We supply robot arms to builders of car-body welding lines, who bolt them into their own cells and hang their own spot-welding guns on them. They need a floor-standing six-axis arm that carries a gun deep into a car body. Arms stand close together beside the line, so width counts. The gun's power, water and air must arrive at the forearm without loose lines that catch on panels. The work runs in three shifts, among weld spatter and leaking cooling water. The line builders supply the controller cabinet. A failed axis command must not carry the arm past its range.

| Need | Target or limit |
|---|---|
| Volume | 600 a year |
| Gun | 80 kg; centre of gravity up to 200 mm ahead of the flange and 100 mm beside its axis |
| Reach, waist axis to wrist centre | 2,236 mm |
| Tool flange | ISO 9409-1-80-6-M8 |
| Existing floor plates, from the waist axis | M20 at (±115, ±192.5) and (±200, ±160) mm; 12 mm dowels at (−180, ±210) mm |
| Waist turn | ±180°, no dead sector |
| Forearm roll, gun connected | at least ±180° |
| Wrist bend | at least ±110° |
| Unloaded speed, waist to flange | at least 150, 125, 140, 200, 200, 300°/s |
| Repeatability | ±0.1 mm |
| Width, arm straight ahead, lines fitted | at most 650 mm |
| Arm mass | at most 650 kg |
| Supply | 200 V three-phase, 4 kW mean |
| Gun services | 400 V, 180 A at 8% duty; servo gun and signals; four water lines and one air line, 12 mm |
| End of travel, first three axes | positive limit that withstands full drive torque |
| Surroundings | 0 to 45 °C; wrist IP67 |
| Works cost, without controller | at most €18,000 |

The designer's answer:

**What the gun asks of the arm**

The gun weighs 80 × 9.81 = 785 N. I put the flange 175 mm beyond the wrist centre, so the gun's centre of gravity can lie √(375² + 100²) = 388 mm from that centre. The wrist must then hold 785 × 0.388 = 305 N m. At full stretch ±0.1 mm is 9 seconds of arc, so every joint needs a reducer with very little play.

**Reaching far in a narrow space**

The shoulder stands 320 mm ahead of the waist axis and 540 mm up. The lower arm is 870 mm long, the forearm's axis lies 210 mm above the elbow, and the wrist centre is 1,025 mm along it. Reach is 320 + 870 + √(210² + 1,025²) = 2,236 mm.

A parallel link could keep the elbow's motor and reducer, 37 kg, down at the shoulder. That would save 37 × 9.81 × 0.87 = 316 N m there. But a link cannot pass its dead centres, so the elbow would get less than 180°. I want 200°, to work close in as well as far out, so the elbow carries its own drive.

The lower arm runs on one side only. With the shoulder motor outboard of it, the motor would end 205 + 190 + 42 = 437 mm from the middle plane. With 260 mm of turret and harness on the other side that makes 697 mm, which is too wide. The motor therefore drives through the turret's cheek from the far side.

**Weight at the shoulder and elbow**

At full stretch the gun loads the shoulder with 785 × (1.916 + 0.388) = 1,810 N m. The arm and its lines add about 1,900 N m by estimate. A 28.4 N m motor, a 160:1 reducer and 85% efficiency give 3,860 N m; I rate the axis at 3,850. The reducer itself bears 4,410.

At the elbow the gun needs 785 × (1.046 + 0.388) = 1,130 N m, and the arm about 450 more by estimate. Motor and gearing give 14.3 × 141 × 0.85 = 1,710 N m, but the reducer limits the axis to 1,600. Both margins are thin. A balancer would widen the shoulder's, at the price of mass and cost, and I leave it out.

Gravity puts no torque on the waist's drive. With the gun at full stretch it swings about 1,090 kg m² by estimate, motor and gears included, so its 4,900 N m peak reaches 170°/s in 1,090 × 2.97 / 4,900 = 0.7 s. The reducer sets its steady rating, 1,960 N m.

**Driving the wrist through a slim forearm**

The gun's leads coil round the forearm inside a drum of 260 mm bore. Motors in the forearm would be the simple answer. Their 130 mm corners and 8 mm walls make a body 146 mm across, which leaves (240 − 146) / 2 = 47 mm inside the drum's seam ring, less than the 50 mm I allow for the bundle of leads.

So all three wrist motors sit above the elbow. A 25 mm tube and a 15 mm shaft inside it run through a forearm 92 mm across, which leaves 74 mm there. Mitre gears and two spur trains in the wrist's far cheek take the motion on. The price is more gears, and axes that turn one another, which the controller must cancel.

All three motors gear down 28:60 before their reducers. The bend axis gets 6.2 × 87.9 × 0.77 = 419 N m and is rated at 410. Forearm roll is rated at 450, and the flange at 215 against 785 × 0.1 = 79 N m of gun. The flange's motor is the fastest: with that axis turning alone it runs at 350 / 6 × 66.4 = 3,870 rpm, under its limit of 4,000.

Tube and shaft are located at the elbow and float in splines at the front. Over 45 °C the aluminium outgrows the steel by about 0.3 mm.

**Iron below, aluminium above**

Base and turret are ductile iron: stiff, cheap and never lifted by a drive. Lower arm, elbow housing, forearm and wrist body are A356 aluminium, because iron would weigh 2.6 times as much where the shoulder must lift it.

At 600 a year and €18,000, sand casting wins over die casting, whose large tools would be shared by too few pieces. It asks for draft, cores with firm prints, and extra stock on machined faces. Welded boxes would need more labour and stress relief.

The forearm's round tube has 9 mm walls. Even if the elbow drive's whole 4,000 N m peak reached it, its section modulus of 44,400 mm³ keeps the stress there at 90 MPa, against a yield of about 165. The neck ahead of it, opened for the gears, is to be tested.

Gears are hobbed or milled from 16MnCr5 and case hardened. The gear case is milled from plate, since its bores set the mesh. Guards, brackets and boxes are laser cut, which needs no tools. Only the drum's inlet, a curved wall with a slanting spout, is moulded.

**A full turn and still a stop**

A peg 44 mm thick at 222 mm radius takes 11° by itself, so a fixed lug cannot allow ±180°. The peg instead swings a dog 21° either way against a buffer, and the waist stops at ±182°. Peak torque puts 4,900 / 0.204 = 24 kN on the peg and about 30 kN on the buffer. That steel box section bears it: 30,000 / 340 = 88 MPa at its screw hole and about 70 more from the slant of the push, against a yield of 355. In a full-speed crash the buffer folds.

At shoulder and elbow, cast lugs meet steel pins with urethane sleeves. The peaks are 9,600 / 0.238 = 40 kN and 4,000 / 0.138 = 29 kN. After a crash, pins and buffers are renewed.

**Lines through the waist**

The welding current heats like 180 × √0.08 = 51 A and gets 35 mm² cores. These, the motor wires, signals, four water hoses and the air hose share one sleeve. The bundle is 55 mm across in the waist's 92 mm bore, where 1,110 mm of free length twists 162° a metre each way.

Three clamps grip the sleeve. At the elbow it slides through a bell-mouthed glide, which lets spare length escape as the joint folds. The services end in sockets at the drum's back plate, so each builder connects his own gun there.

**What is bought**

Servo motors with brakes and encoders, cycloidal reducers with their own main bearings, seals and connectors are bought. The brakes matter because the reducers can be driven backward.

**Building and servicing it**

The base is anchored first, then come waist reducer, turret, lower arm and elbow. Wrist and gear case are built and shimmed on the bench and go into the forearm, which slides over the drive tube through the drum. Shaft and wrist motors follow from behind. The harness is laid near the end and made off on the open connector plate.

Each reducer has grease plugs on both sides of its discs. Four screws free the encoder battery. The tube's seal at the elbow costs more: the forearm must come off.

**Check against the brief**

- Volume: the processes suit 600 a year.
- Gun load: wrist torque met, 305 N m from the gun and about 10 from the wrist itself against 410. The tilting loads on the wrist reducers' bearings are to be tested. Steady holding at full stretch is to be tested, because shoulder and elbow come within a few percent of their ratings. The first arm must be weighed with the gun's leads; if it exceeds my estimates, the shoulder needs the balancer and the elbow a larger reducer.
- Reach: met, 2,236 mm.
- Flange and floor pattern: met.
- Waist: met, ±180°.
- Roll: the joint gives ±360°, but the leads allow about ±205° by estimate; to be tested.
- Bend: met, ±125°.
- Speeds: met unloaded, at 170, 140, 160, 230, 230 and 350°/s. At full stretch the controller must slow the shoulder's run-up, to keep the waist bearing under its 8,820 N m. With the gun's centre of gravity 200 mm ahead of the flange that takes about 0.5 s by estimate, to be tested.
- Repeatability: to be tested.
- Width: met, about 550 mm, from guide screws to turret harness.
- Mass: met, 580 kg.
- Supply: 200 V met; 4 kW mean to be tested on a real cycle.
- Services: all lines are provided, but the need is missed until the harness's hours are set and the cut-off on earth leakage is agreed; heating to be tested.
- Positive limits: provided on all three axes. The elbow's 22 mm pin has the least in hand: the drive's peak alone puts 29,000 × 21 / 1,045 = 580 MPa on it, and gravity can add to that. Its 1,580 N m would make 810 MPa, above the 750 or so at which 42CrMo4 of this size yields, so a thicker pin must be worked out before release. This and the folding in a crash are to be tested.
- Temperature and IP67: seals and floating fits are provided; to be tested.
- Three shifts and spatter: not shown. The reducers' life must be worked out from a real cycle, and sleeve and guards tried under weld spatter.
- Cost: not costed; bought units, castings and labour must be priced before release. Sand castings, laser-cut sheet and repeated gears serve it.

The harness bends tightly at the shoulder and is a wearing part. Its 400 V cores lie beside water hoses, so before release a bending test must set the hours after which it is changed, and the line builders must agree to cut the welding supply on earth leakage. Thick places in the first iron castings need ultrasound. Milling and cutting leave sharp rims, which would cut a hand or the harness. Those that either can touch are therefore broken by 0.5 mm, on bent sheets before the bending, which adds some labour to each arm. The model shows this on the flat sheets, most turned pieces, the motor plate, the gear case and, by 2 mm, its cover; for all other pieces the drawings must ask for it. The model includes neither the harness's hours nor the cut-off on earth leakage.

design.py (build123d, millimetres) builds the pieces and their assembly, and ends with product, the parts list, where each made piece names the folder of its shop programs. Its other words: bodies: what moves as one, the first standing still; joins: how the copies of a body hold; joints: a tree, each at 0 in the pose drawn; stops: copies that meet at the end of a range; couples: gears, screws, belts and cables; followers: pushed along until they touch; order: each copy with the way it comes from, and how far; show: about six seconds of the product at work; stands: false if it is held, hung or bolted down; mounted: what a wall, door or bench holds; pushed: stays until it is moved on; yearly: how many are made in a year; spec: the ratings, loads, sizes and flows of such a product; drives: what moves each axis; tools: tool points with their payload; harnesses: wires and cables with their ends, holds and runs, cut to length; tolerances: datums, sizes and fits that matter, by piece. Part 1 of 4:

FILE: design.py
import math
from functools import cache
from typing import NamedTuple

from build123d import *


# ---------------------------------------------------------------- axes and pose
SHOULDER_X, SHOULDER_Z = 320, 540
LOWER_ARM, ELBOW_OFFSET, FOREARM, WRIST = 870, 210, 1025, 175
BASE_TURN, LEAN, RISE, BEND = 40, 31, 22, 90  # waist, lower arm from upright, forearm above level, wrist down
SHOULDER, ARM_TIP, ELBOW, WRIST_POINT, CENTRE = (SHOULDER_X, SHOULDER_Z), (0, LOWER_ARM), (0, -ELBOW_OFFSET), (FOREARM, 0), (0, 0)

BASE = Rot(0, 0, BASE_TURN)
TURRET = Pos(0, 0, 0)
ARM = Pos(SHOULDER_X, 0, SHOULDER_Z) * Rot(0, -LEAN, 0)  # z along the lower arm
FORE = ARM * Pos(0, 0, LOWER_ARM) * Rot(0, LEAN - RISE, 0) * Pos(0, 0, ELBOW_OFFSET)  # x along the forearm
HAND = FORE * Pos(FOREARM, 0, 0) * Rot(0, BEND, 0)  # x toward the tool flange

DRAFT, LEAD_IN = 1.5, 0.5
TIGHT, SLIP, SEAT, SNUG = 0.04, 0.04, 0.009, 0.03  # press fits, slip fits, the k5 and N7 seats of bearings, and the play of pilots
PITCH = {3: 0.5, 4: 0.7, 5: 0.8, 6: 1, 8: 1.25, 10: 1.5, 12: 1.75, 16: 2, 20: 2.5}
CLEAR = {3: 3.4, 4: 4.5, 5: 5.5, 6: 6.6, 8: 9, 10: 11, 12: 13.5, 16: 17.5, 20: 22}
HEAD = {3: (5.5, 2.5), 4: (7, 3), 5: (8.5, 4), 6: (10, 5), 8: (13, 6), 10: (16, 8), 12: (18, 10), 16: (24, 14), 20: (30, 17)}  # ISO 4762: head, key
COUNTERBORE = {4: 8, 5: 10, 6: 11, 8: 15, 10: 18, 12: 20, 16: 26}
WASHER = {10: (10.5, 20, 2), 12: (13, 24, 2.5), 20: (21, 37, 3)}  # ISO 7089, 300 HV: bore, outside, thickness


# ---------------------------------------------------------------- drawing aids
def polar(r, angle, about=CENTRE):
    return about[0] + r * math.cos(math.radians(angle)), about[1] + r * math.sin(math.radians(angle))


def ring(d, count, first=0, about=CENTRE):
    return [polar(d / 2, first + 360 * k / count, about) for k in range(count)]


def grid(us, vs):
    return [(u, v) for u in us for v in vs]


def shifted(spots, by):
    return [(u + by[0], v + by[1]) for u, v in spots]


def point(face, at, spot=CENTRE):
    """A place at a level along the face's axis; the spot is (y, z) across X, (x, z) across Y, (x, y) across Z."""
    u, v = spot
    return Vector({"X": (at, u, v), "Y": (u, at, v), "Z": (u, v, at)}[face[-1]])


def sign(face):
    return -1 if face[0] == "-" else 1


def seat(face, at, spot=CENTRE, turn=0):
    """Stands a round piece on a face, with its z along the face's normal."""
    return Plane(point(face, at, spot), x_dir=(0, 1, 0) if face[-1] == "X" else (1, 0, 0), z_dir=point(face, sign(face))).location * Rot(0, 0, turn)


def outline(circles, inset=0):
    """The face inside a band drawn anticlockwise round circles (u, v, r); r < 0 is a hollow curve, 0 a sharp corner."""
    circles = [(Vector(u, v), r - inset) for u, v, r in circles]
    spans = []
    for (a, ra), (b, rb) in zip(circles, circles[1:] + circles[:1]):
        heading = math.degrees(math.atan2((b - a).Y, (b - a).X) + math.asin((ra - rb) / (b - a).length))
        out = Vector(polar(1, heading - 90))
        spans.append((a + out * ra, b + out * rb))
    edges = []
    for (start, end), (following, _) in zip(spans, spans[1:] + spans[:1]):
        edges.append(Edge.make_line(start, end))
        if (following - end).length > 1e-6:
            edges.append(Edge.make_tangent_arc(end, end - start, following))
    return Face(Wire(edges))


def panel(u0, u1, v0, v1, r=0):
    return outline([(u0 + r, v0 + r, r), (u1 - r, v0 + r, r), (u1 - r, v1 - r, r), (u0 + r, v1 - r, r)])


def disc(d, spot=CENTRE):
    return Face(Wire.make_circle(d / 2, Plane((*spot, 0))))


def polygon(corners):
    return Face(Wire.make_polygon(corners))


def both_sides(circles, across="u"):
    """Completes half an outline by its mirror image."""
    mirrored = [(-u, v, r) if across == "u" else (u, -v, r) for u, v, r in reversed(circles)]
    return circles + [c for c in mirrored if c not in circles]


def prism(axis, sketch, start, end, draft=0, edge=0):
    """A sketch extruded along an axis, with draft, and a radius on its far edge."""
    solid = Solid.extrude_taper(sketch, (0, 0, abs(end - start)), draft) if draft else Solid.extrude(sketch, (0, 0, abs(end - start)))
    if edge:
        solid = solid.fillet(edge, solid.faces().sort_by(Axis.Z)[-1].edges())
    if (end > start) == (axis == "Y"):
        solid = solid.mirror(Plane.XY)
    return solid.moved(Pos(point(axis, start)) * {"X": Plane.YZ, "Y": Plane.XZ, "Z": Plane.XY}[axis].location)


def parted(sketch, near, far, edge=0, parting=0):
    """Both halves of a cast feature that is drawn along Y from the parting."""
    return prism("Y", sketch, parting, near, DRAFT, edge).fuse(prism("Y", sketch, parting, far, DRAFT, edge))


def rod(axis, d, start, end, spot=CENTRE):
    return prism(axis, disc(d, spot), start, end)


def spun(axis, sketch, spot=CENTRE):
    """A half section (radius, level) revolved about an axis."""
    return Solid.revolve(Plane.XZ * sketch, 360, Axis.Z).moved(seat(axis, 0, spot))


def stepped(steps, start, way):
    """The corners (radius, z) along steps (diameter, end), with a lead-in on every outer corner; way is 1 outside, -1 in a bore."""
    corners = []
    for k, (d, end) in enumerate(steps):
        c = min(LEAD_IN, (end - start) / 4) if d else 0
        first, last = (max(0, min(c, way * (d - steps[j][0]) / 2)) if 0 <= j < len(steps) else c for j in (k - 1, k + 1))
        corners += [(d / 2 - way * first, start), (d / 2, start + c)] if first else [(d / 2, start)]
        corners += [(d / 2, end - c), (d / 2 - way * last, end)] if last else [(d / 2, end)]
        start = end
    return list(dict.fromkeys((round(r, 6), z) for r, z in corners))


class Turned(NamedTuple):
    """A round piece along z: where it starts, then its steps outside and inside as (diameter, end)."""
    start: float
    outside: list
    inside: list = None

    def section(self):
        inside = self.inside or [(0, self.outside[-1][1])]
        return Plane.XZ * polygon(stepped(self.outside, self.start, 1) + stepped(inside, self.start, -1)[::-1])

    def spans(self, d):
        """From where to where the steps of this diameter run."""
        return [(start, end) for steps in (self.outside, self.inside or []) for (_, start), (size, end) in zip([(0, self.start), *steps], steps) if size == d]


class Holes(NamedTuple):
    """Like holes in one face. kind: drill, tap (d is the thread), ream, or bore; sink: a counterbore's diameter and depth."""
    face: str
    at: float
    spots: list
    d: float
    depth: float
    kind: str = "drill"
    sink: tuple = (0, 0)
    through: bool = False
    fine: float = 0

    @property
    def pitch(self):
        return self.fine or PITCH[self.d]

    @property
    def core(self):
        """The drill that goes before a tap or reamer."""
        return round(self.d - (self.pitch if self.kind == "tap" else 0.2 if self.d <= 13 else 0.5) + 0.01, 1)

    @property
    def relief(self):
        """How much deeper that drill goes in a blind hole."""
        return 3 * self.pitch if self.kind == "tap" else 1

    def level(self, depth):
        return self.at - sign(self.face) * depth

    def seats(self, frame=TURRET, lift=0):
        return [frame * seat(self.face, self.level(self.sink[1] - lift), spot) for spot in self.spots]

    def solids(self):
        bores = [(self.d, self.depth), self.sink]
        if self.kind in ("tap", "ream") and not self.through:
            bores.append((self.core, self.depth + self.relief))
        rods = [[rod(self.face[1], d, self.at, self.level(depth), spot) for d, depth in bores if d] for spot in self.spots]
        if self.kind == "bore":
            for parts, place in zip(rods, self.seats(lift=-LEAD_IN)):
                parts.append(Solid.make_cone(self.d / 2, self.d / 2 + LEAD_IN, LEAD_IN).moved(place))
        return [parts[0].fuse(*parts[1:]) if parts[1:] else parts[0] for parts in rods]

    def threads(self):
        return [{"male": False, "d": self.d, "pitch": self.pitch, "from": list(point(self.face, self.at, s)), "to": list(point(self.face, self.level(self.depth), s))} for s in self.spots]


def passing(face, at, spots, screw, depth, sunk=0):
    return Holes(face, at, spots, CLEAR[screw], depth, sink=(COUNTERBORE[screw], sunk) if sunk else (0, 0), through=True)


def tapped(face, at, spots, screw, depth, through=False):
    return Holes(face, at, spots, screw, depth, "tap", through=through)


def bored(face, at, spots, d, depth):
    return Holes(face, at, spots, d, depth, "bore")


def pilot(face, at, spots, spigot, depth):
    """The H7 recess for an h6 spigot. Over 100 it is finished by an end mill and gauged, not bored"""
    return bored(face, at, spots, spigot, depth)


def grease_port(face, at, spots, wall):
    return Holes(face, at, spots, 10, wall, "tap", (16, 2), True, 1)


class NutSeat(NamedTuple):
    """The fine thread of a bearing nut along z, and the relief before its start."""
    d: float
    start: float
    end: float
    pitch: float = 1.5
    width: float = 3

    @property
    def relief(self):
        return self.d - 2.3, self.start - self.width, self.start


def groove(d, start, end):
    return prism("Z", pierced(disc(d + 5), disc(d)), start, end)


def drill(*groups):
    for holes in groups:
        add(holes.solids(), mode=Mode.SUBTRACT)


def cut(*solids):
    for solid in solids:
        add(solid, mode=Mode.SUBTRACT)


def pierced(sketch, *openings):
    """A flat sketch less round holes (diameter, spots) and other sketches."""
    faces = [f for o in openings for f in ([disc(o[0], s) for s in o[1]] if isinstance(o, tuple) else [o])]
    return sketch.cut(*faces).face()


class Sheet(NamedTuple):
    """A blank in the flat, underside on z = 0. Each bend (x, way, up) starts at x, runs toward +x or -x, and folds square, up or down; outer bends come first."""
    flat: Face
    thick: float
    bends: tuple = ()
    radius: float = 0  # inside a bend, where it is not one thickness

    def folded(self):
        solid, t, r = prism("Z", self.flat, 0, self.thick), self.thick, self.radius or self.thick
        for x, way, up in self.bends:
            end, hinge = x + way * allowance(t, r), Axis((x, 0, t + r if up > 0 else -r), (0, -way * up, 0))
            root = solid.cut(prism("X", panel(-999, 999, -999, 999), x, way * 999))
            leg = solid.cut(prism("X", panel(-999, 999, -999, 999), end, -way * 999))
            knees = [Solid.revolve(f, 90, hinge) for f in root.faces().filter_by(Axis.X) if abs(f.center().X - x) < 1e-6]
            solid = root.fuse(*knees, *(s.moved(Pos(x - end, 0, 0)).rotate(hinge, 90) for s in leg.solids()))
        return solid


K_FACTOR = 0.38


def allowance(t, radius=0):
    """The flat length of a square bend."""
    return math.pi / 2 * ((radius or t) + K_FACTOR * t)


# ---------------------------------------------------------------- gears
PRESSURE_ANGLE, BACKLASH = 20, 0.04  # backlash in modules
MITRE_MODULE, MITRE_TEETH, MITRE_FACE, MITRE_BACK = 3, 18, 10, 32
MITRE_CONE = MITRE_MODULE * MITRE_TEETH / math.sqrt(2)
MITRE_STEP = 180 / MITRE_TEETH


def flank(module, teeth, steps=4, backlash=BACKLASH):
    """(radius, half the tooth's angle) from root to tip of an involute tooth."""
    r, alpha = module * teeth / 2, math.radians(PRESSURE_ANGLE)
    involute = lambda a: math.tan(a) - a
    radii = [r + module * (2.25 * k / steps - 1.25) for k in range(steps + 1)]
    return [(q, math.degrees((math.pi / 2 - backlash) / teeth + involute(alpha) - involute(math.acos(min(1, r * math.cos(alpha) / q))))) for q in radii]


class Teeth(NamedTuple):
    module: float
    count: int
    start: float
    end: float

    @property
    def tip(self):
        return self.module * (self.count + 2)

    def sketch(self, backlash=BACKLASH, grow=0):
        side = [(q + grow, h) for q, h in flank(self.module, self.count, 4, backlash)]
        flanks = [[Vector(polar(q, 360 * k / self.count + way * h)) for q, h in side[::-way]] for k in range(self.count) for way in (-1, 1)]
        return Face(Wire([e for a, b in zip(flanks, flanks[1:] + flanks[:1]) for e in (Edge.make_spline(a), Edge.make_line(a[-1], b[0]))]))

    def gaps(self):
        return prism("Z", pierced(disc(self.tip + 2), self.sketch(grow=-0.005)), self.start, self.end)

    @property
    def bore(self):
        """The hole that a sliding socket for these teeth is broached in."""
        return round(self.module * (self.count - 1.8), 1)

    def socket(self):
        root, *side = flank(self.module, self.count, 3, -BACKLASH)
        side = [(self.bore / 2 - 0.05, root[1]), *side[:-1], (side[-1][0] + 0.15, side[-1][1])]
        return polygon([polar(q, 360 * k / self.count + way * h) for k in range(self.count) for way in (-1, 1) for q, h in side[::-way]])


def mitre_point(height, across=0, size=1):
    """A point at a height over the pitch cone, whose apex is the origin; size is 1 at the heel."""
    s = math.sqrt(0.5) * size
    return Vector((MITRE_CONE + height) * s, across * size, (MITRE_CONE - height) * s)


MITRE_TOE = 1 - MITRE_FACE / MITRE_CONE
MITRE_BLANK = [(p.X, p.Z) for p in (mitre_point(MITRE_MODULE, 0, MITRE_TOE), mitre_point(MITRE_MODULE))]
MITRE_BLANK += [(sum(MITRE_BLANK[1]) - MITRE_BACK, MITRE_BACK)]
MITRE_FRONT = MITRE_BLANK[0][1]
MITRE_GAP = [(polar(q, 180 / MITRE_TEETH / math.sqrt(2) - h)[0] - MITRE_CONE, polar(q, 180 / MITRE_TEETH / math.sqrt(2) - h)[1]) for q, h in flank(MITRE_MODULE, MITRE_TEETH * math.sqrt(2))]
MITRE_GAP[-1] = tuple(1.3 * b - 0.3 * a for a, b in zip(*MITRE_GAP[-2:]))


def mitre_profile(shank, nose=None):
    """The corners outside and inside of a mitre gear with its shank behind, and a nose through the apex if it has one."""
    front = [*stepped(nose.outside, nose.start, 1)[:-2], (nose.outside[-1][0] / 2, MITRE_FRONT)] if nose else []
    outside = [*front, *MITRE_BLANK, (shank.outside[0][0] / 2, MITRE_BACK), *stepped(shank.outside, MITRE_BACK, 1)[2:]]
    return outside, stepped(shank.inside or [(0, outside[-1][1])], outside[0][1], -1)


def mitre_section(shank, nose=None):
    outside, inside = mitre_profile(shank, nose)
    return Plane.XZ * polygon(outside + inside[::-1])


def mitre_gaps():
    section = MITRE_GAP + [(h, -t) for h, t in reversed(MITRE_GAP)]
    ends = [[mitre_point(h, t, size) for h, t in section] for size in (0.55, 1.05)]
    sides = [[ends[0][k - 1], ends[0][k], ends[1][k], ends[1][k - 1]] for k in range(len(section))]
    gap = Solid(Shell([polygon(corners) for corners in ends + sides])).fix()
    return [gap.rotate(Axis.Z, 360 * k / MITRE_TEETH) for k in range(MITRE_TEETH)]


class ShaftEnd(NamedTuple):
    """A round seat, pressed into the gear's ground bore, and beyond it a tang whose two flats carry the torque."""
    seat: float
    tang: float
    across: float
    play: float = 0.14

    @property
    def bore(self):
        return self.seat - TIGHT

    def flats(self, start, end):
        return [prism("Y", panel(-self.seat, self.seat, start, end), side * self.across / 2, side * self.seat) for side in (1, -1)]

    def socket(self):
        half = (self.across + self.play) / 2
        return (disc(self.tang + self.play) & panel(-self.seat, self.seat, -half, half)).face()


# ---------------------------------------------------------------- motors: AC servos with 24 V spring brake and absolute encoder
class Motor(NamedTuple):
    """Flange face on z = 0, shaft toward +z, sockets on the +x side."""
    size: float
    corner: float
    flange: float
    pilot: float
    circle: float
    screw: int
    shaft: float
    reach: float
    key: float
    end_screw: int
    stator: float
    length: float
    socket: float

    def spots(self, about=CENTRE):
        return ring(self.circle, 4, 45, about)

    def end_thread(self):
        return tapped("+Z", self.reach, [CENTRE], self.end_screw, 2.5 * self.end_screw)

    def encoder_threads(self):
        return tapped("-Z", -self.length, ring(62, 8), 4, 10)

    def key_span(self):
        return self.reach - 1.9 * self.shaft, self.reach - 0.8 * self.shaft

    @property
    def key_top(self):
        """From the axis to the back of the DIN 6885 key."""
        return self.shaft / 2 + (3 if self.key > 6 else 2.5)

    def power_mouth(self):
        """The power socket: straight on the wrist motors, angled on the others."""
        level = 20 - self.stator
        if self.size == SMALL.size:
            return seat("+X", self.size / 2 + 16, (20, level))
        return seat("-Y", -18, (self.size / 2 + self.socket / 2 + 4, level))


LARGE = Motor(180, 230, 18, 114.3, 200, 12, 35, 79, 10, 10, 110, 190, 40)
MEDIUM = Motor(130, 165, 12, 110, 145, 8, 22, 55, 6, 8, 125, 180, 26)
SMALL = Motor(100, 130, 10, 95, 115, 6, 19, 40, 6, 6, 95, 135, 20)
SHORT = SMALL._replace(stator=75, length=115)
PILOT_HEIGHT = 3
ENCODER_D, ENCODER_LENGTH = 76, 42
ENCODER_SCREWS = passing("-Z", -ENCODER_LENGTH, ring(62, 2, 90), 4, ENCODER_LENGTH, 5)
ENCODER_MOUTH = seat("-Y", -18, (ENCODER_D / 2 + 11, -ENCODER_LENGTH / 2))
CORD = 2  # O-rings lie in face grooves of the bought units, squeezed by a fifth
MOTOR_RING = {LARGE: 125, MEDIUM: 116, SMALL: 84, SHORT: 84}


def ring_groove(bore, level, way):
    return prism("Z", pierced(disc(bore + 2.4 * CORD), disc(bore - 0.4 * CORD)), level, level - way * 0.8 * CORD)


def ring_level(m):
    return PILOT_HEIGHT if MOTOR_RING[m] < m.pilot else 0


def motor_case(m):
    half, z = m.size / 2, m.power_mouth().position.Z
    with BuildPart() as part:
        add(prism("Z", (panel(-half, half, -half, half) & disc(m.corner)).face(), -m.stator, 0))
        cut([prism("Z", outline([(*s, m.screw + 1), (*(2 * c for c in s), 2.5 * m.screw)]), -m.stator, -m.flange) for s in m.spots()])
        add(rod("Z", m.pilot - SNUG, 0, PILOT_HEIGHT))
        add(prism("X", panel(-6, 28, z - 14, z + 14, 3), half, half + (1.5 if m.size == SMALL.size else 14)))
        add(m.power_mouth() * rod("Z", m.socket, -26, 0))
        cut(rod("Z", m.shaft + 0.2, -m.stator, PILOT_HEIGHT), rod("Z", 0.55 * m.size + 1, 6 - m.stator, -m.flange))
        cut(ring_groove(MOTOR_RING[m], ring_level(m), 1))
        drill(passing("-Z", -m.flange, m.spots(), m.screw, m.flange))
    return part.part


def motor_brake(m):
    half, nick = m.size / 2 - 4, m.circle / 2 - m.screw - 1
    with BuildPart() as part:
        add(prism("Z", (panel(-half, half, -half, half) & panel(-nick, nick, -nick, nick).rotate(Axis.Z, 45)).face(), -m.length, -m.stator))
        fillet(part.edges().filter_by(Axis.Z), 0.15 * m.size)
        chamfer(part.faces().sort_by(Axis.Z)[0].edges(), 4)
        for spot in ring(m.size - 34, 4) if m.size > SMALL.size else []:  # heads of the tie screws
            add(prism("Z", pierced(disc(HEAD[6][0], spot), polygon(ring(5.8, 6, 0, spot))), -m.length, -m.length - 3))
        cut(rod("Z", m.shaft + 0.2, -m.length, -m.stator), rod("Z", 0.6 * m.size + 2, -m.stator - 14.3, -m.stator - 7.7))
        drill(m.encoder_threads())
    return part.part


def motor_rotor(m):
    with BuildPart() as part:
        add(rod("Z", m.shaft, 1 - m.length, m.reach))
        chamfer(part.faces().sort_by(Axis.Z)[-1].edges(), LEAD_IN)
        add(rod("Z", 0.55 * m.size, 6.1 - m.stator, -m.flange - 0.1))  # magnets
        add(rod("Z", 0.6 * m.size, -m.stator - 14, -m.stator - 8))  # brake disc
        add(rod("Z", 9, -m.length - 15, 1 - m.length))  # encoder stub
        add(prism("Z", panel(0, m.key_top, -m.key / 2 + 0.02, m.key / 2 - 0.02), *m.key_span()))
        drill(m.end_thread())
    return part.part


def make_encoder():
    x, y, z = ENCODER_MOUTH.position
    with BuildPart() as part:
        add(prism("Z", disc(ENCODER_D), 0, -ENCODER_LENGTH, edge=2))
        add(prism("X", panel(-9, 9, z - 9, z + 9, 2), 30, x))
        add(rod("Y", 14, y, 8, (x, z)))
        cut(rod("Z", 9.4, -16, 0))
        drill(ENCODER_SCREWS)
    return part.part


def pinion_blank(m, hub, teeth, neck=None):
    """A pinion keyed on a motor shaft and drawn onto its end by a screw, in the motor's coordinates."""
    shank = [(hub, teeth.start - 7 - 8 * teeth.module), (neck, teeth.start)] if neck else [(hub, teeth.start)]
    return Turned(5, [*shank, (teeth.tip, teeth.end)], [(m.shaft, m.reach), (CLEAR[m.end_screw], teeth.end)])


def motor_pinion(m, blank, teeth):
    with BuildPart() as part:
        revolve(blank.section(), Axis.Z)
        cut(teeth.gaps())
        cut(prism("Z", panel(0, m.key_top + 0.3, -m.key / 2, m.key / 2), blank.start, m.key_span()[1] + 2))
    return part.part


# ---------------------------------------------------------------- reducers: two-stage cycloidal units with their own main bearings and output seal
class Reducer(NamedTuple):
    """Along the joint's axis, each part as (diameter, from, to)."""
    case: list
    carrier: list
    hollow: list
    input: tuple
    case_holes: Holes
    carrier_holes: Holes
    case_ring: tuple  # O-ring: bore, level, the way its face looks
    carrier_ring: tuple
    end_plate: Turned = None  # where the case is the output
    port: Holes = None  # grease outlet in the case, beyond the discs
    seal_seat: tuple = None  # for a second seal, where no housing closes the end opposite the output


J1_CARRIER_SPOTS = [polar(137, a) for a in (45, 60, 75, 90, *range(195, 320, 15))]
J1_FOOT, J1_SEAL = 147, (270, 300, 15)  # the lip seal under the lower main bearing keeps the grease out of the base
J1 = Reducer([(314, J1_FOOT, 270), (384, 222, 254)], [(296, 164, 276), (J1_SEAL[0], J1_FOOT, 164)],
             [(120, J1_FOOT, 162), (104, 162, 164), (156.2, 164, 276), (161, 220.9, 227.1)], (156, 165, 283),
             passing("+Z", 254, ring(340, 16, 11.25), 12, 32), tapped("+Z", 276, J1_CARRIER_SPOTS, 12, 24), (318, 222, -1), (253, 276, 1),
             port=grease_port("+Y", 157, [(0, 168)], 10), seal_seat=(J1_SEAL[1], J1_FOOT, J1_FOOT + J1_SEAL[2]))
J2 = Reducer([(420, 40, 115), (310, 115, 122)], [(290, 20, 118)], [(54, 20, 81.8), (60.4, 81.8, 118)], (60, 82, 118),
             tapped("+Z", 115, ring(384, 24, 7.5), 12, 26), tapped("-Z", 20, ring(258, 16, 11.25), 16, 28), (320, 115, 1), (225, 20, -1), Turned(118.2, [(296, 122)], [(48, 122)]))
J3 = Reducer([(196, 25, 110), (240, 75, 95)], [(170, 25, 119)], [(40, 25, 119), (46.4, 55.8, 88.2)], (46, 56, 88),
             passing("+Z", 95, ring(218, 12, 15), 10, 20), tapped("+Z", 119, ring(126, 12, 15), 12, 24), (199, 75, -1), (100, 119, 1))
J4 = Reducer([(190, 190, 250), (222, 195, 213)], [(150, 193, 254), (80, 254, 258)], [(70.2, 193, 246), (75, 205.4, 211.6), (30, 246, 251), (40, 251, 258)], (70, 172, 245),
             passing("+Z", 213, ring(206, 12, 15), 8, 18), tapped("+Z", 254, ring(128, 8, 22.5), 10, 20), (155, 190, -1), (95, 254, 1),
             port=grease_port("+X", 95, [(0, 238)], 21))
J5 = Reducer([(135, 40, 96), (159, 44, 54)], [(104, 43, 104)], [(26, 43, 104), (32.4, 54.8, 80.2), (56, 100, 104)], (32, 55, 80),
             passing("+Z", 54, ring(147, 12, 15), 6, 10), tapped("+Z", 104, ring(88, 16, 11.25), 6, 12), (120, 40, -1), (70, 104, 1),
             Turned(40, [(106, 42.8), (25, 54.8)], [(21, 54.8)]))
J6 = Reducer([(113, 103, 158), (133, 132, 150)], [(94, 108, 160), (50, 160, 165)], [(26, 108, 146), (32.4, 119.8, 142.2)], (32, 120, 142),
             passing("+Z", 150, ring(123, 16, 11.25), 5, 18), tapped("+Z", 160, ring(66, 12, 15), 6, 11), (100, 103, -1), (52, 160, 1),
             port=grease_port("-X", -66.5, [(0, 141)], 20))
J6_DOWEL_ANGLE = 60
J6_CARRIER_DOWELS = Holes("+Z", J6.carrier_holes.at, [polar(40, J6_DOWEL_ANGLE)], 6, 8, "ream")  # so that the flange fits one way only
J1_SLEEVE_HOLES = tapped("+Z", J1.input[2], ring(142, 6), 6, 14)
J4_SLEEVE_HOLES = tapped("-Z", J4.input[1], ring(56, 4, 45), 5, 12)


def spigot(d, start, end):
    return Solid.revolve(Turned(start, [(d - SNUG, end)]).section(), 360, Axis.Z)


def reducer_case(r):
    (d, low, high), middle = r.carrier[0], sum(r.case[0][1:]) / 2
    with BuildPart() as part:
        add([spigot(*step) for step in r.case])
        cut(rod("Z", d + 0.2, low - 20, high + 20))
        add(prism("Z", pierced(disc(d + 1), disc(0.88 * d + 0.2)), middle - 6, middle + 6))  # pin ring between the main bearings
        if r.end_plate:
            revolve(r.end_plate.section(), Axis.Z)
        if r.seal_seat:
            cut(rod("Z", *r.seal_seat))
        cut(ring_groove(*r.case_ring))
        drill(*filter(None, (r.case_holes, r.port)))
    return part.part


def reducer_carrier(r, *dowels):
    d, middle = r.carrier[0][0], sum(r.case[0][1:]) / 2
    with BuildPart() as part:
        add([spigot(*step) for step in r.carrier])
        cut(prism("Z", pierced(disc(d + 1), disc(0.88 * d)), middle - 6.1, middle + 6.1))
        cut(*(rod("Z", *hollow) for hollow in r.hollow), ring_groove(*r.carrier_ring))
        drill(r.carrier_holes, *dowels)
    return part.part


def reducer_sleeve(r, bore, holes):
    with BuildPart() as part:
        add(spigot(*r.input))
        add(rod("Z", r.input[0] + 4, sum(r.input[1:]) / 2 - 3, sum(r.input[1:]) / 2 + 3))  # sun gear between the sleeve's bearings
        cut(rod("Z", bore, *r.input[1:]))
        drill(holes)
    return part.part


def reducer_stage(r, teeth):
    with BuildPart() as part:
        add(rod("Z", *r.input))
        cut(prism("Z", teeth.sketch(-BACKLASH, 0.25 * teeth.module), *r.input[1:]))
    return part.part


# ---------------------------------------------------------------- base
BASE_HALF, FOOT, BASE_TOP, BASE_REAR, STOCK = 227.5, 25, J1.case[1][1], -380.5, 3
TUNNEL_HALF, TUNNEL_TOP, WALL = 137, 216, 14
FOOT_SIDE = both_sides([(50, -252, -40), (122, 30 - BASE_HALF, 30), (BASE_HALF - 55, 55 - BASE_HALF, 55), (BASE_HALF - 25, -150, 25), (252, -90, -40)], "v")
FOOT_OUTLINE = FOOT_SIDE + [(-u, -v, r) for u, v, r in FOOT_SIDE]
ANCHORS = Holes("+Z", FOOT, grid((-115, 115), (-192.5, 192.5)) + grid((-200, 200), (-160, 160)), 22, FOOT, sink=(40, 1), through=True)
ANCHOR_GRIP = FOOT - ANCHORS.sink[1] + WASHER[20][2]
BASE_DOWELS = Holes("+Z", FOOT, grid([-180], (-210, 210)), 12, FOOT, "ream", through=True)
BASE_PILOT = pilot("+Z", BASE_TOP, [CENTRE], J1.case[0][0], 34)
BASE_THREADS = tapped("+Z", BASE_TOP, J1.case_holes.spots, 12, 22)
BASE_ROOM, BASE_FLOOR_HOLE, SOLE_RELIEF = 308, 220, (286, 6)
BASE_TOOLING = passing("-Z", SOLE_RELIEF[1], ring(256, 8, 22.5), 6, 16)  # holds the casting on the fixture
PLATE_THREADS = tapped("-X", BASE_REAR, grid((-122, 122), (30, 110, 190)), 6, 13)
HATCH_Y, HATCH, BOX_WAY = 141, (-356, -286, 60, 186), (-356, -286, 108, 186)
HATCH_THREADS = tapped("-Y", -HATCH_Y, grid((-364, -278), (76, 170)), 5, 9)
BOX_THREADS = tapped("+Y", HATCH_Y, grid((-358, -284), (106, 188)), 5, 9.5)
TERMINAL_SPOT, TERMINAL_SCREWS = (-322, 76), grid((-35, 35), [0])
TERMINAL_THREADS = tapped("+Y", HATCH_Y, shifted(TERMINAL_SCREWS, TERMINAL_SPOT), 4, 8)
DRAIN_PIPE, DRAIN_WAY = 40, Holes("+Y", 186, J1.port.spots, 18, 28, through=True)
DOG_PIVOT, DOG_SWING, DOG_LENGTH, DOG_HALF, DOG_THICK = (-345, 0), 21, 149, 15, 20
DOG_BUFFER, BUFFER_ANGLE, BUFFER_ARM, BUFFER_BACK = (40, 20, 4, 6), 30, 94, 55  # width, height, wall, corner; square to the dog in mid-stroke
BUFFER_MITRE, BUFFER_SCREW = BUFFER_ANGLE - DOG_SWING, 9
BUFFER_REACH = BUFFER_BACK + BUFFER_ARM * math.tan(math.radians(BUFFER_MITRE)) - DOG_HALF / math.cos(math.radians(BUFFER_MITRE))
LUG_ENDS, LUG_BACK, LUG_TOP = (62, 128), TUNNEL_HALF - 7, BASE_TOP + 24


def beside_dog(side, along, off):
    """A spot along the dog and beside it, as it stands in mid-stroke."""
    return polar(off, side * (BUFFER_ANGLE + 90), polar(along, side * BUFFER_ANGLE, DOG_PIVOT))


def dog_lug(side):
    rear, front = (beside_dog(side, along, BUFFER_BACK + 1) for along in LUG_ENDS)
    return outline([(*spot, 5) for spot in (rear, front, (front[0], side * (LUG_BACK - 5)), (rear[0], side * (LUG_BACK - 5)))][::side])


DOG_BED = both_sides([(*DOG_PIVOT, 24), *((*beside_dog(-1, along, BUFFER_BACK + 3), 9) for along in LUG_ENDS), (*beside_dog(-1, LUG_ENDS[1] - 8, -5), 9)], "v")
BED_CUT = both_sides([(BASE_REAR - 10, -50, 0), *((*beside_dog(-1, along, BUFFER_BACK), 0) for along in (LUG_ENDS[0] - 30, LUG_ENDS[1] + 45))], "v")
DOG_SEAT = bored("+Z", BASE_TOP, [DOG_PIVOT], 28, 6)
DOG_THREAD = tapped("+Z", BASE_TOP, [DOG_PIVOT], 12, BASE_TOP - TUNNEL_TOP + WALL, True)
BUFFER_THREADS = tapped("+Z", BASE_TOP, [beside_dog(side, BUFFER_ARM, BUFFER_BACK - BUFFER_SCREW) for side in (-1, 1)], 5, 11.5)


def base_blank():
    with BuildPart() as part:
        add(prism("Z", outline(FOOT_OUTLINE), -STOCK, FOOT, DRAFT, 4))
        add(spun("Z", outline([(0, 10, 0), (197, 10, 0), (197, FOOT - 1, 0), (198.6, FOOT + 11.5, -12), (181.5, BASE_TOP + STOCK, 0), (0, BASE_TOP + STOCK, 0)])))
        rib = Solid.make_loft([Pos(0, 0, z) * panel(150, tip, -half, half, 7).outer_wire() for z, tip, half in ((15, 220, 18), (180, 203, 13.5), (BASE_TOP - 4, 185, 12))], True)
        add([rib.rotate(Axis.Z, angle) for angle in (45, 135, 225, 315)])
        add(prism("Z", panel(BASE_REAR - 5.8, -110, -TUNNEL_HALF, TUNNEL_HALF, 7), -STOCK, TUNNEL_TOP, 1.1, 2))
        add(prism("Z", outline(DOG_BED), TUNNEL_TOP - 5, BASE_TOP + STOCK, 3))  # bed of the stop dog and its buffers
        add([prism("Z", dog_lug(side), TUNNEL_TOP - 5, LUG_TOP, DRAFT, 2) for side in (-1, 1)])
        add(prism("Z", panel(-376, -266, -HATCH_Y - 7, HATCH_Y + 7, 8), -STOCK, 206, 1.2, 2))  # lands of hatch and junction box
    return part.part


def base_core():
    with BuildPart() as part:
        add(spun("Z", outline([(0, -40, 0), (BASE_FLOOR_HOLE / 2 - 2, -40, 0), (BASE_FLOOR_HOLE / 2, -STOCK, 0), (BASE_FLOOR_HOLE / 2, WALL + 4, 0), (158, WALL + 14, 10),
                               (151, BASE_TOP - 40, 10), (BASE_ROOM / 2, BASE_TOP - 26, 0), (BASE_ROOM / 2, BASE_TOP + STOCK, 0), (BASE_ROOM / 2 - 3, BASE_TOP + 35, 0), (0, BASE_TOP + 35, 0)])))
        add(rod("Z", SOLE_RELIEF[0], -STOCK, SOLE_RELIEF[1]))
        add(prism("X", panel(-118, 118, WALL + 2, TUNNEL_TOP - WALL, 14), BASE_REAR + 20, -150).cut(rod("Z", 362, 0, BASE_TOP)))
        add(prism("X", panel(-108, 108, WALL + 8, TUNNEL_TOP - 20, 14), BASE_REAR - 40, BASE_REAR + 21))
        add(prism("X", panel(-90, 90, WALL + 3, 140, 20), -191, -110))
        add([prism("Y", panel(*HATCH, 12), -HATCH_Y - 35, -100), prism("Y", panel(*BOX_WAY, 25), 100, HATCH_Y + 35)])
    return part.part


def make_base():
    with BuildPart() as part:
        add(base_blank())
        cut(base_core())
        cut(rod("Z", 1000, -10, 0), rod("Z", 400, BASE_TOP, BASE_TOP + 10), rod("X", 600, BASE_REAR - 20, BASE_REAR))
        cut(prism("Z", outline(BED_CUT), BASE_TOP, LUG_TOP + 1))
        cut(*(prism("Y", panel(-380, -260, -5, 210), side * HATCH_Y, side * (HATCH_Y + 10)) for side in (1, -1)))
        drill(BASE_PILOT, BASE_TOOLING, ANCHORS, BASE_DOWELS, BASE_THREADS, PLATE_THREADS, HATCH_THREADS, BOX_THREADS, TERMINAL_THREADS, DOG_SEAT, DOG_THREAD, BUFFER_THREADS, DRAIN_WAY)
    return part.part


# ---------------------------------------------------------------- turret
TURRET_FOOT, TURRET_R, HUB_TOP, PEDESTAL_TOP = 272, 186, 366, 420
J1_WHEEL_TEETH, J1_PINION_TEETH = Teeth(2.5, 96, 294, 318), Teeth(2.5, 32, 100, 128)
J1_MOTOR_ANGLE = 150
J1_MOTOR = polar(J1_WHEEL_TEETH.module * (J1_WHEEL_TEETH.count + J1_PINION_TEETH.count) / 2, J1_MOTOR_ANGLE)
CHEEK_NEAR, CHEEK_FAR, BUFFER_Y, CLAMP_PAD_Y = -24, 10, -75, -205
J2_LUG_ANGLE, J2_STOP_R = 68, 238  # stops
J2_BUFFERS = [polar(J2_STOP_R, J2_LUG_ANGLE + turn, SHOULDER) for turn in (90 + 12, -155 - 12)]
TURRET_SIDE = [(70, 290, 8), (236, 296, 14), (*SHOULDER, 190), (*J2_BUFFERS[0], 24)]
GUSSET = [(75, 297, 8), (*J2_BUFFERS[1], 22), (*SHOULDER, -215), (*J2_BUFFERS[0], 22)]
GUSSET_POCKETS = [[(94, 368, 12), (150, 366, 11), (94, 404, 12)], [(197, 308, 11), (240, 310, 11), (197, 334, 11)]]
CHEEK_POCKETS = [[(90, 368, 11), (216, 366, 10), (*SHOULDER, -175), (150, 622, 9), (93, 582, 11)], [(202, 310, 9), (238, 312, 9), (238, 339, 9), (202, 334, 9)],
                 [(265, 329, 8), (304, 353, 8), (265, 348, 8)]]
RIM_GROOVE = (154, 170, 314, 184, 300)  # radii, top, from this angle, through this angle
CUP_D, WHEEL_ROOM, PINION_ROOM, TUBE_D = 300, (249, 324), (94, 286), 100
TURRET_PILOT = pilot("-Z", TURRET_FOOT, [CENTRE], J1.carrier[0][0], 4)
TURRET_SCREWS = passing("+Z", HUB_TOP, J1_CARRIER_SPOTS, 12, HUB_TOP - TURRET_FOOT, 40)
TUBE_SEAT = bored("-Z", WHEEL_ROOM[1], [CENTRE], TUBE_D + 3, 48)
J1_MOTOR_PILOT = pilot("+Z", PEDESTAL_TOP, [J1_MOTOR], LARGE.pilot, 5)
J1_MOTOR_THREADS = tapped("+Z", PEDESTAL_TOP, LARGE.spots(J1_MOTOR), 12, 20)
J2_PILOT = pilot("-Y", CHEEK_NEAR, [SHOULDER], J2.carrier[0][0], 4)
J2_MOTOR_PILOT = pilot("-Y", J2_PILOT.level(J2_PILOT.depth), [SHOULDER], LARGE.pilot, 31)  # cut with the reducer's pilot, from its side
J2_CARRIER_SCREWS = passing("+Y", CHEEK_FAR, ring(258, 16, 11.25, SHOULDER), 16, 30)
J2_MOTOR_THREADS = tapped("+Y", CHEEK_FAR, LARGE.spots(SHOULDER), 12, 20)
J2_PIN_SEATS = bored("-Y", BUFFER_Y, J2_BUFFERS, 28, 64)
CLAMP_PAD_THREADS = tapped("-Y", CLAMP_PAD_Y, grid((-28, 12), [298]), 8, 16)
FAR_PAD_Y, PADS, PAD_TOP, PAD_FLAT = 198, (-48, 32, 275, 352), 345, -136
FAR_PAD_THREADS = tapped("+Y", FAR_PAD_Y, grid((-28, 12), [298]), 8, 16)
SLING_X = (-106, 106)  # pads for the transport brackets
SLING_PADS = [(x - 19, x + 19, PADS[2], 333) for x in SLING_X]
SLING_THREADS = [tapped(face, level, grid(SLING_X, (290, 318)), 12, 20) for face, level in (("-Y", CLAMP_PAD_Y), ("+Y", FAR_PAD_Y))]
STAY_THREADS = tapped("-Y", BUFFER_Y, grid([84], (436, 460)), 6, 12)
TURRET_TOOLING = passing("-Z", 300, [polar(162, a) for a in (37.5, 67.5, 217.5, 232.5, 322.5)], 6, 42)  # holds the casting on the fixture
PEG_SEAT, PEG_BOSS = bored("-Z", TURRET_FOOT, [(222, 0)], 44, 56), 42  # the peg stands while the dog's buffer folds
PEG_THREAD = tapped("-Z", PEG_SEAT.level(PEG_SEAT.depth), PEG_SEAT.spots, 12, 21)
J2_INLET = grease_port("+Y", CHEEK_FAR, [polar(101, 0, SHOULDER)], 26)
J2_INLET_WAY = Holes("-Y", J2_MOTOR_PILOT.at, [polar(78, 0, SHOULDER)], 60, 4)
J1_PORTS = [Holes("-Y", -14, [(J1_MOTOR[0], 404)], 10, 16, "tap", through=True, fine=1), grease_port("+Z", 356, [polar(104, -75)], 32)._replace(sink=(16, 10))]
J1_PORT_WAY = Holes("-Y", -14, J1_PORTS[0].spots, 9, 50, through=True)


def turret_blank():
    (mx, my), low = J1_MOTOR, TURRET_FOOT - 6
    with BuildPart() as part:
        add(spun("Z", outline([(0, low, 0), (TURRET_R, low, 0), (TURRET_R - 22, 312, 22), (100, 367, -16), (72, HUB_TOP - 9, 12), (0, HUB_TOP + 12, 0)])))
        add(prism("Z", outline([(mx - 70, -10, 0), (mx + 70, -10, 0), (mx + 71, 0, 0), (mx, my, 66), (mx - 71, 0, 0)]), low, PEDESTAL_TOP - 10))  # column round the J1 pinion
        add(parted(panel(mx - 94, mx + 94, PEDESTAL_TOP - 32, PEDESTAL_TOP + 7, 7), -14, my + 92, 2))
        add(prism("Y", panel(mx - 60, mx - 38, 290, PEDESTAL_TOP - 26, 5), -6, -13.5, 10, 2))  # rib under the motor
        add(parted(outline(TURRET_SIDE), CHEEK_NEAR - STOCK, 72, 5))
        add(prism("Y", outline(GUSSET), 0, BUFFER_Y - STOCK, DRAFT, 3))
        cut(*(prism("Y", outline(pocket), BUFFER_Y - STOCK - 1, floor, 3, 6) for pocket, floor in zip(GUSSET_POCKETS, (-20, -PEG_BOSS - 2))))
        cut(*(prism("Y", outline(pocket), 73, floor, 2, 4) for pocket, floor in zip(CHEEK_POCKETS, (0.5, PEG_BOSS + 2, 24))))
        add([parted(panel(*pad, 8), CLAMP_PAD_Y - STOCK, FAR_PAD_Y + STOCK) for pad in (PADS, *SLING_PADS)])
        add(parted(panel(150, PEG_SEAT.spots[0][0] + PEG_BOSS, low, 310, 4), -PEG_BOSS, PEG_BOSS))  # boss of the stop peg
        add(prism("Y", disc(28, (mx, 370)), -8, -13, 10))  # round boss under the motor
        cut(prism("X", polygon([(-250, 200), (250, 200), (250, low + 5.5), (0, low + 0.5), (-250, low + 5.5)]), -300, 300))  # draft of the underside
        cut(prism("Y", disc(CUP_D + 14, SHOULDER), 80, CHEEK_FAR + STOCK, 3, 3))
    return part.part


def turret_core():
    with BuildPart() as part:
        add(rod("Z", WHEEL_ROOM[0] - 2 * STOCK, TURRET_FOOT - 40, WHEEL_ROOM[1] - STOCK))
        add(rod("Z", TUBE_D - 2 * STOCK, WHEEL_ROOM[1] - 10, HUB_TOP))
        add(rod("Z", TUBE_D + 6, HUB_TOP, PEDESTAL_TOP + 40))
        inner, outer, top, start, sweep = RIM_GROOVE
        add(Solid.revolve(Plane.XZ * panel(inner, outer, TURRET_FOOT - 30, top, 6), sweep, Axis.Z).rotate(Axis.Z, start))
        add(parted(outline([(162, 290, 7), (165, 332, 10), (147, 332, 10)]), -52, 48, 5))  # hollow under the cheek
        add(rod("Z", 2 * outer + 8, TURRET_FOOT - 41, TURRET_FOOT - 12))
        add(rod("Z", *PINION_ROOM, PEDESTAL_TOP + 40, J1_MOTOR))
        (peg,), r = PEG_SEAT.spots, PEG_SEAT.d / 2 - STOCK
        add(prism("Z", outline([(outer - r, 0, r), (*peg, r)]), TURRET_FOOT - 41, TURRET_FOOT - 12))
        add(rod("Z", 2 * r, TURRET_FOOT - 12, PEG_THREAD.at - STOCK, peg))
    return part.part


def make_turret():
    with BuildPart() as part:
        add(turret_blank())
        cut(turret_core())
        cut(rod("Z", 600, TURRET_FOOT - 20, TURRET_FOOT), rod("Z", WHEEL_ROOM[0], TURRET_FOOT, WHEEL_ROOM[1]), rod("Z", 290, PEDESTAL_TOP, PEDESTAL_TOP + 10, J1_MOTOR))
        cut(rod("Y", 396, CHEEK_NEAR - 10, CHEEK_NEAR, SHOULDER), rod("Y", CUP_D, CHEEK_FAR, CHEEK_FAR + 10, SHOULDER))
        cut(*(rod("Y", 58, BUFFER_Y - 10, BUFFER_Y, spot) for spot in J2_BUFFERS), prism("Y", panel(34, 150, 420, 636, 16), BUFFER_Y - 10, BUFFER_Y))
        cut([prism("Y", panel(*pad), y, y + 10) for pad in (PADS, *SLING_PADS) for y in (CLAMP_PAD_Y - 10, FAR_PAD_Y)])
        cut(prism("Z", panel(*PADS[:2], CLAMP_PAD_Y, PAD_FLAT), PAD_TOP, PAD_TOP + 10))  # flat for the vise
        drill(TURRET_PILOT, TURRET_TOOLING, TUBE_SEAT, TURRET_SCREWS, J1_MOTOR_PILOT, J1_MOTOR_THREADS, PEG_SEAT, PEG_THREAD, J1_PORT_WAY, *J1_PORTS)
        drill(J2_PILOT, J2_MOTOR_PILOT, J2_CARRIER_SCREWS, J2_MOTOR_THREADS, J2_PIN_SEATS, J2_INLET_WAY, J2_INLET, CLAMP_PAD_THREADS, FAR_PAD_THREADS, STAY_THREADS, *SLING_THREADS)
    return part.part


# ---------------------------------------------------------------- lower arm
ARM_FACE, ARM_STEP, ARM_PARTING, ARM_BACK, ARM_BELLY, ARM_FLANGE = -205, -184, -128, -115, -88, -140
ARM_OUTLINE = both_sides([(0, 0, 166), (812, 400, -700), (*ARM_TIP, 122)])
ARM_SPINE = both_sides([(0, 0, 153), (284, 290, -200), (284, 720, -200), (*ARM_TIP, 109)])
ARM_ROOM = both_sides([(0, 0, -160), (114, 142, 14), (795, 400, -700), (89, 816, 11), (*ARM_TIP, -92)])
CORE_HOLES = (60, grid([0], (335, 475, 615)))  # small and round, so that the arm stays a closed box
HUB_POCKET, ARM_SEATS = (158, -140), [(CENTRE, J2.case[0][0] + 6), (ARM_TIP, J3.case[1][0] + 6)]
ARM_PILOTS = [pilot("+Y", ARM_BACK, [CENTRE], J2.case[1][0], 8), pilot("+Y", ARM_BACK, [ARM_TIP], J3.carrier[0][0], 4)]
# Tightened to 50 kN, the shoulder's screws press their washers on the alloy with 160 MPa, and the joint slips at 17300 N m, 1.8 times the drive's peak
J2_CASE_SCREWS = passing("-Y", ARM_FLANGE, [s for s in J2.case_holes.spots if s[1] < 140], 12, 25)._replace(sink=(WASHER[12][1] + 1, 11))
J2_SCREW_RELIEFS = Holes("-Y", ARM_FACE, [s for s in J2_CASE_SCREWS.spots if s[1] > 100], J2_CASE_SCREWS.sink[0], ARM_FLANGE - ARM_FACE + 0.5)
J3_CARRIER_SCREWS = passing("-Y", HUB_POCKET[1], ring(126, 12, 15, ARM_TIP), 12, 21)
POSTS, SLIM_POST = [(38, 93), (62, 36)], (-88, 92)
POST_THREADS = tapped("-Y", ARM_FACE, [*POSTS, SLIM_POST], 8, 14)
SHOULDER_GUARD_SPOTS, ELBOW_GUARD_SPOTS = [*grid((-56, 56), [158]), *grid((-78, 78), [-70])], [*grid((-62, 62), [808]), (0, 956)]
GUARD_THREADS = tapped("-Y", ARM_FACE, SHOULDER_GUARD_SPOTS + ELBOW_GUARD_SPOTS, 5, 8.5)
RAIL_THREADS = tapped("-Y", ARM_FACE, grid((-46, 46), (296, 590)), 6, 9.5)
J2_PORTS = grease_port("-Y", ARM_FACE, [(0, -80), (88, 76)], 27)

J3_OUTLET = grease_port("-Y", HUB_POCKET[1], [ARM_TIP], 21)
# Cast lugs strike the buffers of J2 and J3: 40 and 29 kN at the drives' peaks, under 50 MPa at their roots
J3_LUG_ANGLE = 4
STOP_LUGS = [Rot(0, 0, J2_LUG_ANGLE - 90) * panel(-21, 21, J2_STOP_R - 21, J2_STOP_R + 24, 6), Pos(*ARM_TIP) * Rot(0, 0, J3_LUG_ANGLE) * panel(-19, 19, -200, -124, 5)]
EDGE_PADS = [[(125, 190), (116, 245)], [(105, 655), (106, 710)], [(-105, 655), (-106, 710)]]
EDGE_THREADS = tapped("-Y", ARM_STEP - 8, [spot for pad in EDGE_PADS for spot in pad], 6, 10)
WINDOW_THREADS = tapped("+Y", ARM_BELLY, grid((-52, 52), (320, 475, 630)), 5, 8)
ARM_PADS = [(100, 136, 735, 775), (-136, -100, 680, 728), (-128, -100, 810, 850), (-148, -112, 160, 196)]


def lower_arm_blank():
    with BuildPart() as part:
        add(prism("Y", outline(ARM_OUTLINE), ARM_PARTING, ARM_STEP, 3, 14))
        add(prism("Y", outline(ARM_OUTLINE), ARM_PARTING, ARM_BACK + STOCK, 3, 6))
        add(prism("Y", outline(ARM_SPINE), ARM_STEP + 8, ARM_FACE - 2, 12, 10))
        add(parted(disc(J2.case[0][0]), ARM_FLANGE, ARM_BACK + STOCK, 3, ARM_PARTING))
        add(prism("Y", panel(-96, 96, 262, 694, 60), ARM_BACK, ARM_BELLY + 2, 30, 12))  # belly
        for pad in ARM_PADS:
            add(parted(panel(*pad, 6), -168, -120, 3, ARM_PARTING))
        add([prism("Y", lug, ARM_BACK - 2, ARM_BELLY + 2, 2, 2) for lug in STOP_LUGS])
        add([prism("Y", outline([(*spot, 9) for spot in pad]), ARM_STEP + 18, EDGE_THREADS.at, 3, 2) for pad in EDGE_PADS])
        cut(prism("Y", disc(286), ARM_BACK + 5, -182, 5, 12))  # grease room of J2
        cut(prism("Y", disc(HUB_POCKET[0] - 4, ARM_TIP), ARM_FACE - 3, HUB_POCKET[1] - STOCK, 2, 3))
    return part.part


def lower_arm_core():
    with BuildPart() as part:
        add(parted(outline(ARM_ROOM), ARM_STEP + 13, ARM_BACK - 22, 9, -154))
        add(prism("Y", outline(both_sides([(66, 184, 26), (269, 290, -200), (43, 744, 26)])), ARM_STEP + 16, ARM_FACE + 15, 20, 8))  # steps in with the outer face
        add(prism("Y", panel(-84, 84, 274, 682, 50), ARM_BACK - 30, ARM_BELLY - 13, 20, 8))
        add([prism("Y", disc(CORE_HOLES[0], spot), ARM_BELLY - 20, ARM_BELLY + 40, 2) for spot in CORE_HOLES[1]])
    return part.part


def make_lower_arm():
    with BuildPart() as part:
        add(lower_arm_blank())
        cut(lower_arm_core())
        cut(prism("Y", panel(-250, 250, -250, 1100), ARM_FACE - 10, ARM_FACE), prism("Y", panel(-250, 250, 150, 800), ARM_BELLY, ARM_BELLY + 10))
        cut(*(rod("Y", d, ARM_BACK, ARM_BACK + 10, spot) for spot, d in ARM_SEATS))
        cut(rod("Y", *HUB_POCKET, ARM_FACE, ARM_TIP))
        drill(*ARM_PILOTS, J2_SCREW_RELIEFS, J2_CASE_SCREWS, J3_CARRIER_SCREWS, POST_THREADS, GUARD_THREADS, RAIL_THREADS, J2_PORTS, J3_OUTLET, EDGE_THREADS, WINDOW_THREADS)
    return part.part


# ---------------------------------------------------------------- elbow housing and wrist motor plate
PLATE_X, BOX_X, FRONT_X, BOX_HALF, BOX_TOP, LAND_END = 53, 70, 195, 108, 126, 164
ELBOW_NEAR, ELBOW_FAR, ELBOW_R = -75, 10, 120
WRIST_CENTRES = 66
MOTOR_ANGLES = {"J4": 327, "J5": 213, "J6": 90}
WRIST_MOTORS = {name: polar(WRIST_CENTRES, angle) for name, angle in MOTOR_ANGLES.items()}
BOX_SECTION = both_sides([(0, -88, 0), (102, -78, 8), (80, 56, 30), (42, 94, 26), (0, 122, 0)])
GEAR_ROOM = both_sides([(0, -78, -16), (*WRIST_MOTORS["J4"], 36), (40, 46, 30), (0, WRIST_CENTRES, 41)])
J3_BUFFER_R, J3_BUFFER_ANGLES = 138, (J3_LUG_ANGLE + 7, J3_LUG_ANGLE + 133)
J3_BUFFERS = [polar(J3_BUFFER_R, angle, ELBOW) for angle in J3_BUFFER_ANGLES]
J3_EAR, J3_EAR_FACE = both_sides([(96, -50, 8), (J3_BUFFER_R + 6, -11, 21)], "v"), 120  # the buttress round each stop pin, and the circle that is faced on it
ELBOW_SEAT = pilot("-Y", ELBOW_NEAR, [ELBOW], J3.case[0][0], 54)
J3_CASE_THREADS = tapped("-Y", ELBOW_NEAR, ring(218, 12, 15, ELBOW), 10, 23)
J3_PIN_SEATS = bored("-Y", ELBOW_NEAR, J3_BUFFERS, 28, 68)
J3_PIN_DRIFTS = Holes("-Y", ELBOW_NEAR, J3_BUFFERS, 10, ELBOW_FAR - ELBOW_NEAR, through=True)  # to drive a bent pin out
J3_MOTOR_PILOT = pilot("-Y", -14, [ELBOW], MEDIUM.pilot, 28)  # cut with the reducer's seat, from its side
J3_MOTOR_THREADS = tapped("+Y", ELBOW_FAR, MEDIUM.spots(ELBOW), 8, 15)
J3_INLET = grease_port("+Y", ELBOW_FAR, [polar(78, 270, ELBOW)], 25)
J4_PILOT = pilot("+X", FRONT_X, [CENTRE], J4.case[0][0], 5.1)
J4_CASE_THREADS = tapped("+X", FRONT_X, J4.case_holes.spots, 8, 19)
ROOM_END, COLLAR_R = 166, 130
WHEEL_WAY = Holes("+X", J4.case[0][1], [CENTRE], 96, J4.case[0][1] - ROOM_END, through=True)
PINION_SEATS = bored("-X", ROOM_END, [WRIST_MOTORS["J4"], WRIST_MOTORS["J5"]], 28, 9)  # outboard bearings of the two long pinions
DRUM_THREADS = tapped("+X", FRONT_X, ring(242, 6), 6, 11)
MOTOR_PLATE_THREADS = tapped("-X", BOX_X, [*grid((-92, 92), [32]), *grid((-64, 64), [84]), (0, -73)], 8, 16)
MOTOR_PLATE_DOWELS = Holes("-X", BOX_X, grid((-82, 82), [58]), 6, 10, "ream")
STRAP_THREADS = tapped("-Y", -BOX_HALF, grid((127, 152), (-35, 55)), 6, 10)
TOP_THREADS = tapped("+Z", BOX_TOP, grid((96, 146), (-42, 42)), 8, 16)  # accessory pad
J4_PORTS = [grease_port("+Y", BOX_HALF, [(92, -36)], 20), grease_port("-Y", -BOX_HALF, [(118, -60)], 34)]
ELBOW_EARTH = tapped("+Y", BOX_HALF, [(140, 10)], 6, 12)
# The web under the collar carries the whole upper arm: it flares into the box's floor on both sides, and its rear edge runs into the ring without a corner
WEB_NEAR, WEB_FAR, WEB_TOP, WEB_FLARE, WEB_EDGE, WEB_POCKET_FLOOR = ELBOW_NEAR + 2, ELBOW_FAR - 2, -85, 26, 10, -40
WEB_OUTLINE = [(62, -236, 62), (196, -170, -32), (180, -114, 10), (180, -70, 10), (78, -70, 8), (56, -87, -14), (44, -115, 13)]


def elbow_web():
    with BuildPart() as part:
        add(parted(outline(WEB_OUTLINE), WEB_NEAR - WEB_FLARE - 1, WEB_FAR + WEB_FLARE + 1))
        cut(*(prism("X", panel(*span, -400, WEB_TOP, WEB_FLARE), -10, FRONT_X) for span in ((-200, WEB_NEAR), (WEB_FAR, 200))))
        fillet(part.edges().filter_by(GeomType.BSPLINE).filter_by_position(Axis.X, 0, BOX_X + 10).filter_by_position(Axis.Z, WEB_TOP - WEB_FLARE, WEB_TOP), WEB_EDGE)
    return part.part


def elbow_housing_blank():
    with BuildPart() as part:
        add(prism("X", outline(BOX_SECTION), BOX_X - 6, 170))
        add(spun("X", outline([(0, 140, 0), (100, 148, 0), (COLLAR_R - 6, 178, 6), (COLLAR_R, FRONT_X + 6, 0), (0, FRONT_X + 6, 0)])))
        for x, way in ((BOX_X - 5.5, 1), (FRONT_X + 5.5, -1)):  # draft of both ends
            cut(prism("Z", polygon([(x, 0), (x + 3.6 * way, 138 * way), (x - 9 * way, 138 * way), (x - 9 * way, -138 * way), (x + 3.6 * way, -138 * way)]), -138, 138))
        add(parted(disc(2 * ELBOW_R + 2, ELBOW), ELBOW_NEAR - STOCK, ELBOW_FAR + STOCK))
        add(elbow_web())
        cut(prism("Y", outline([(132, -134, 14), (158, -124, 13), (116, -120, 18)]), WEB_NEAR - WEB_FLARE, WEB_POCKET_FLOOR, 2, 4))
        for angle in J3_BUFFER_ANGLES:
            add(parted(pierced(Pos(*ELBOW) * Rot(0, 0, angle) * outline(J3_EAR), panel(-200, 0, BOX_SECTION[0][1] - 1, 0)), ELBOW_NEAR - STOCK, 6))  # flat under the wrist motors
        cut([prism("Y", disc(J3_PIN_SEATS.d - 2 * STOCK, spot), ELBOW_NEAR - STOCK - 1, -41, 2, 4) for spot in J3_BUFFERS])
        add(parted(panel(82, 160, 100, BOX_TOP + 4, 4), -56, 56))
        cut(prism("Y", disc(J3.case[0][0] - 5, ELBOW), ELBOW_NEAR - 4, -14, 2, 5))
    return part.part


def elbow_housing_core():
    with BuildPart() as part:
        add(prism("X", outline(GEAR_ROOM), BOX_X - 40, ROOM_END))
        add(rod("X", 158, 100, ROOM_END))
        add(rod("X", WHEEL_WAY.d - 2 * STOCK, 160, FRONT_X + 40))
    return part.part


def make_elbow_housing():
    with BuildPart() as part:
        add(elbow_housing_blank())
        cut(elbow_housing_core())
        cut(prism("X", panel(-130, 130, BOX_SECTION[0][1], 140), BOX_X - 10, BOX_X), rod("X", 2 * COLLAR_R + 20, FRONT_X, FRONT_X + 10), prism("Z", panel(BOX_X, LAND_END, -60, 60), BOX_TOP, BOX_TOP + 10))
        cut(rod("Y", 244, ELBOW_NEAR - 10, ELBOW_NEAR, ELBOW), *(rod("Y", J3_EAR_FACE, ELBOW_NEAR - STOCK - 1, ELBOW_NEAR, spot) for spot in J3_BUFFERS))
        cut(rod("Y", 244, ELBOW_FAR, ELBOW_FAR + 10, ELBOW), *(prism("Y", panel(50, LAND_END, -100, 80), side * BOX_HALF, side * 125) for side in (1, -1)))
        drill(ELBOW_SEAT, J3_CASE_THREADS, J3_PIN_SEATS, J3_PIN_DRIFTS, J3_MOTOR_PILOT, J3_MOTOR_THREADS, J3_INLET, ELBOW_EARTH)
        drill(J4_PILOT, WHEEL_WAY, PINION_SEATS, J4_CASE_THREADS, DRUM_THREADS, MOTOR_PLATE_THREADS, MOTOR_PLATE_DOWELS, STRAP_THREADS, TOP_THREADS, *J4_PORTS)
    return part.part


PLATE_SECTION = both_sides([(100, -79, 8), (78, 56, 30), (42, 94, 26)])
PLATE_PILOTS = pilot("-X", PLATE_X, list(WRIST_MOTORS.values()), SMALL.pilot, PILOT_HEIGHT + 0.05)
PLATE_OPENINGS = Holes("-X", PLATE_X, PLATE_PILOTS.spots, 78, BOX_X - PLATE_X, through=True)
WRIST_MOTOR_THREADS = tapped("-X", PLATE_X, [s for spot in PLATE_PILOTS.spots for s in SMALL.spots(spot)], 6, 11.5)
MOTOR_PLATE_SCREWS = passing("-X", PLATE_X, MOTOR_PLATE_THREADS.spots, 8, BOX_X - PLATE_X, 9)
PLATE_DOWELS = MOTOR_PLATE_DOWELS._replace(face="+X", depth=8)
WAVE_SPRING = (16, 21.5, 2)  # bore, outside, fitted height; 3 high when free
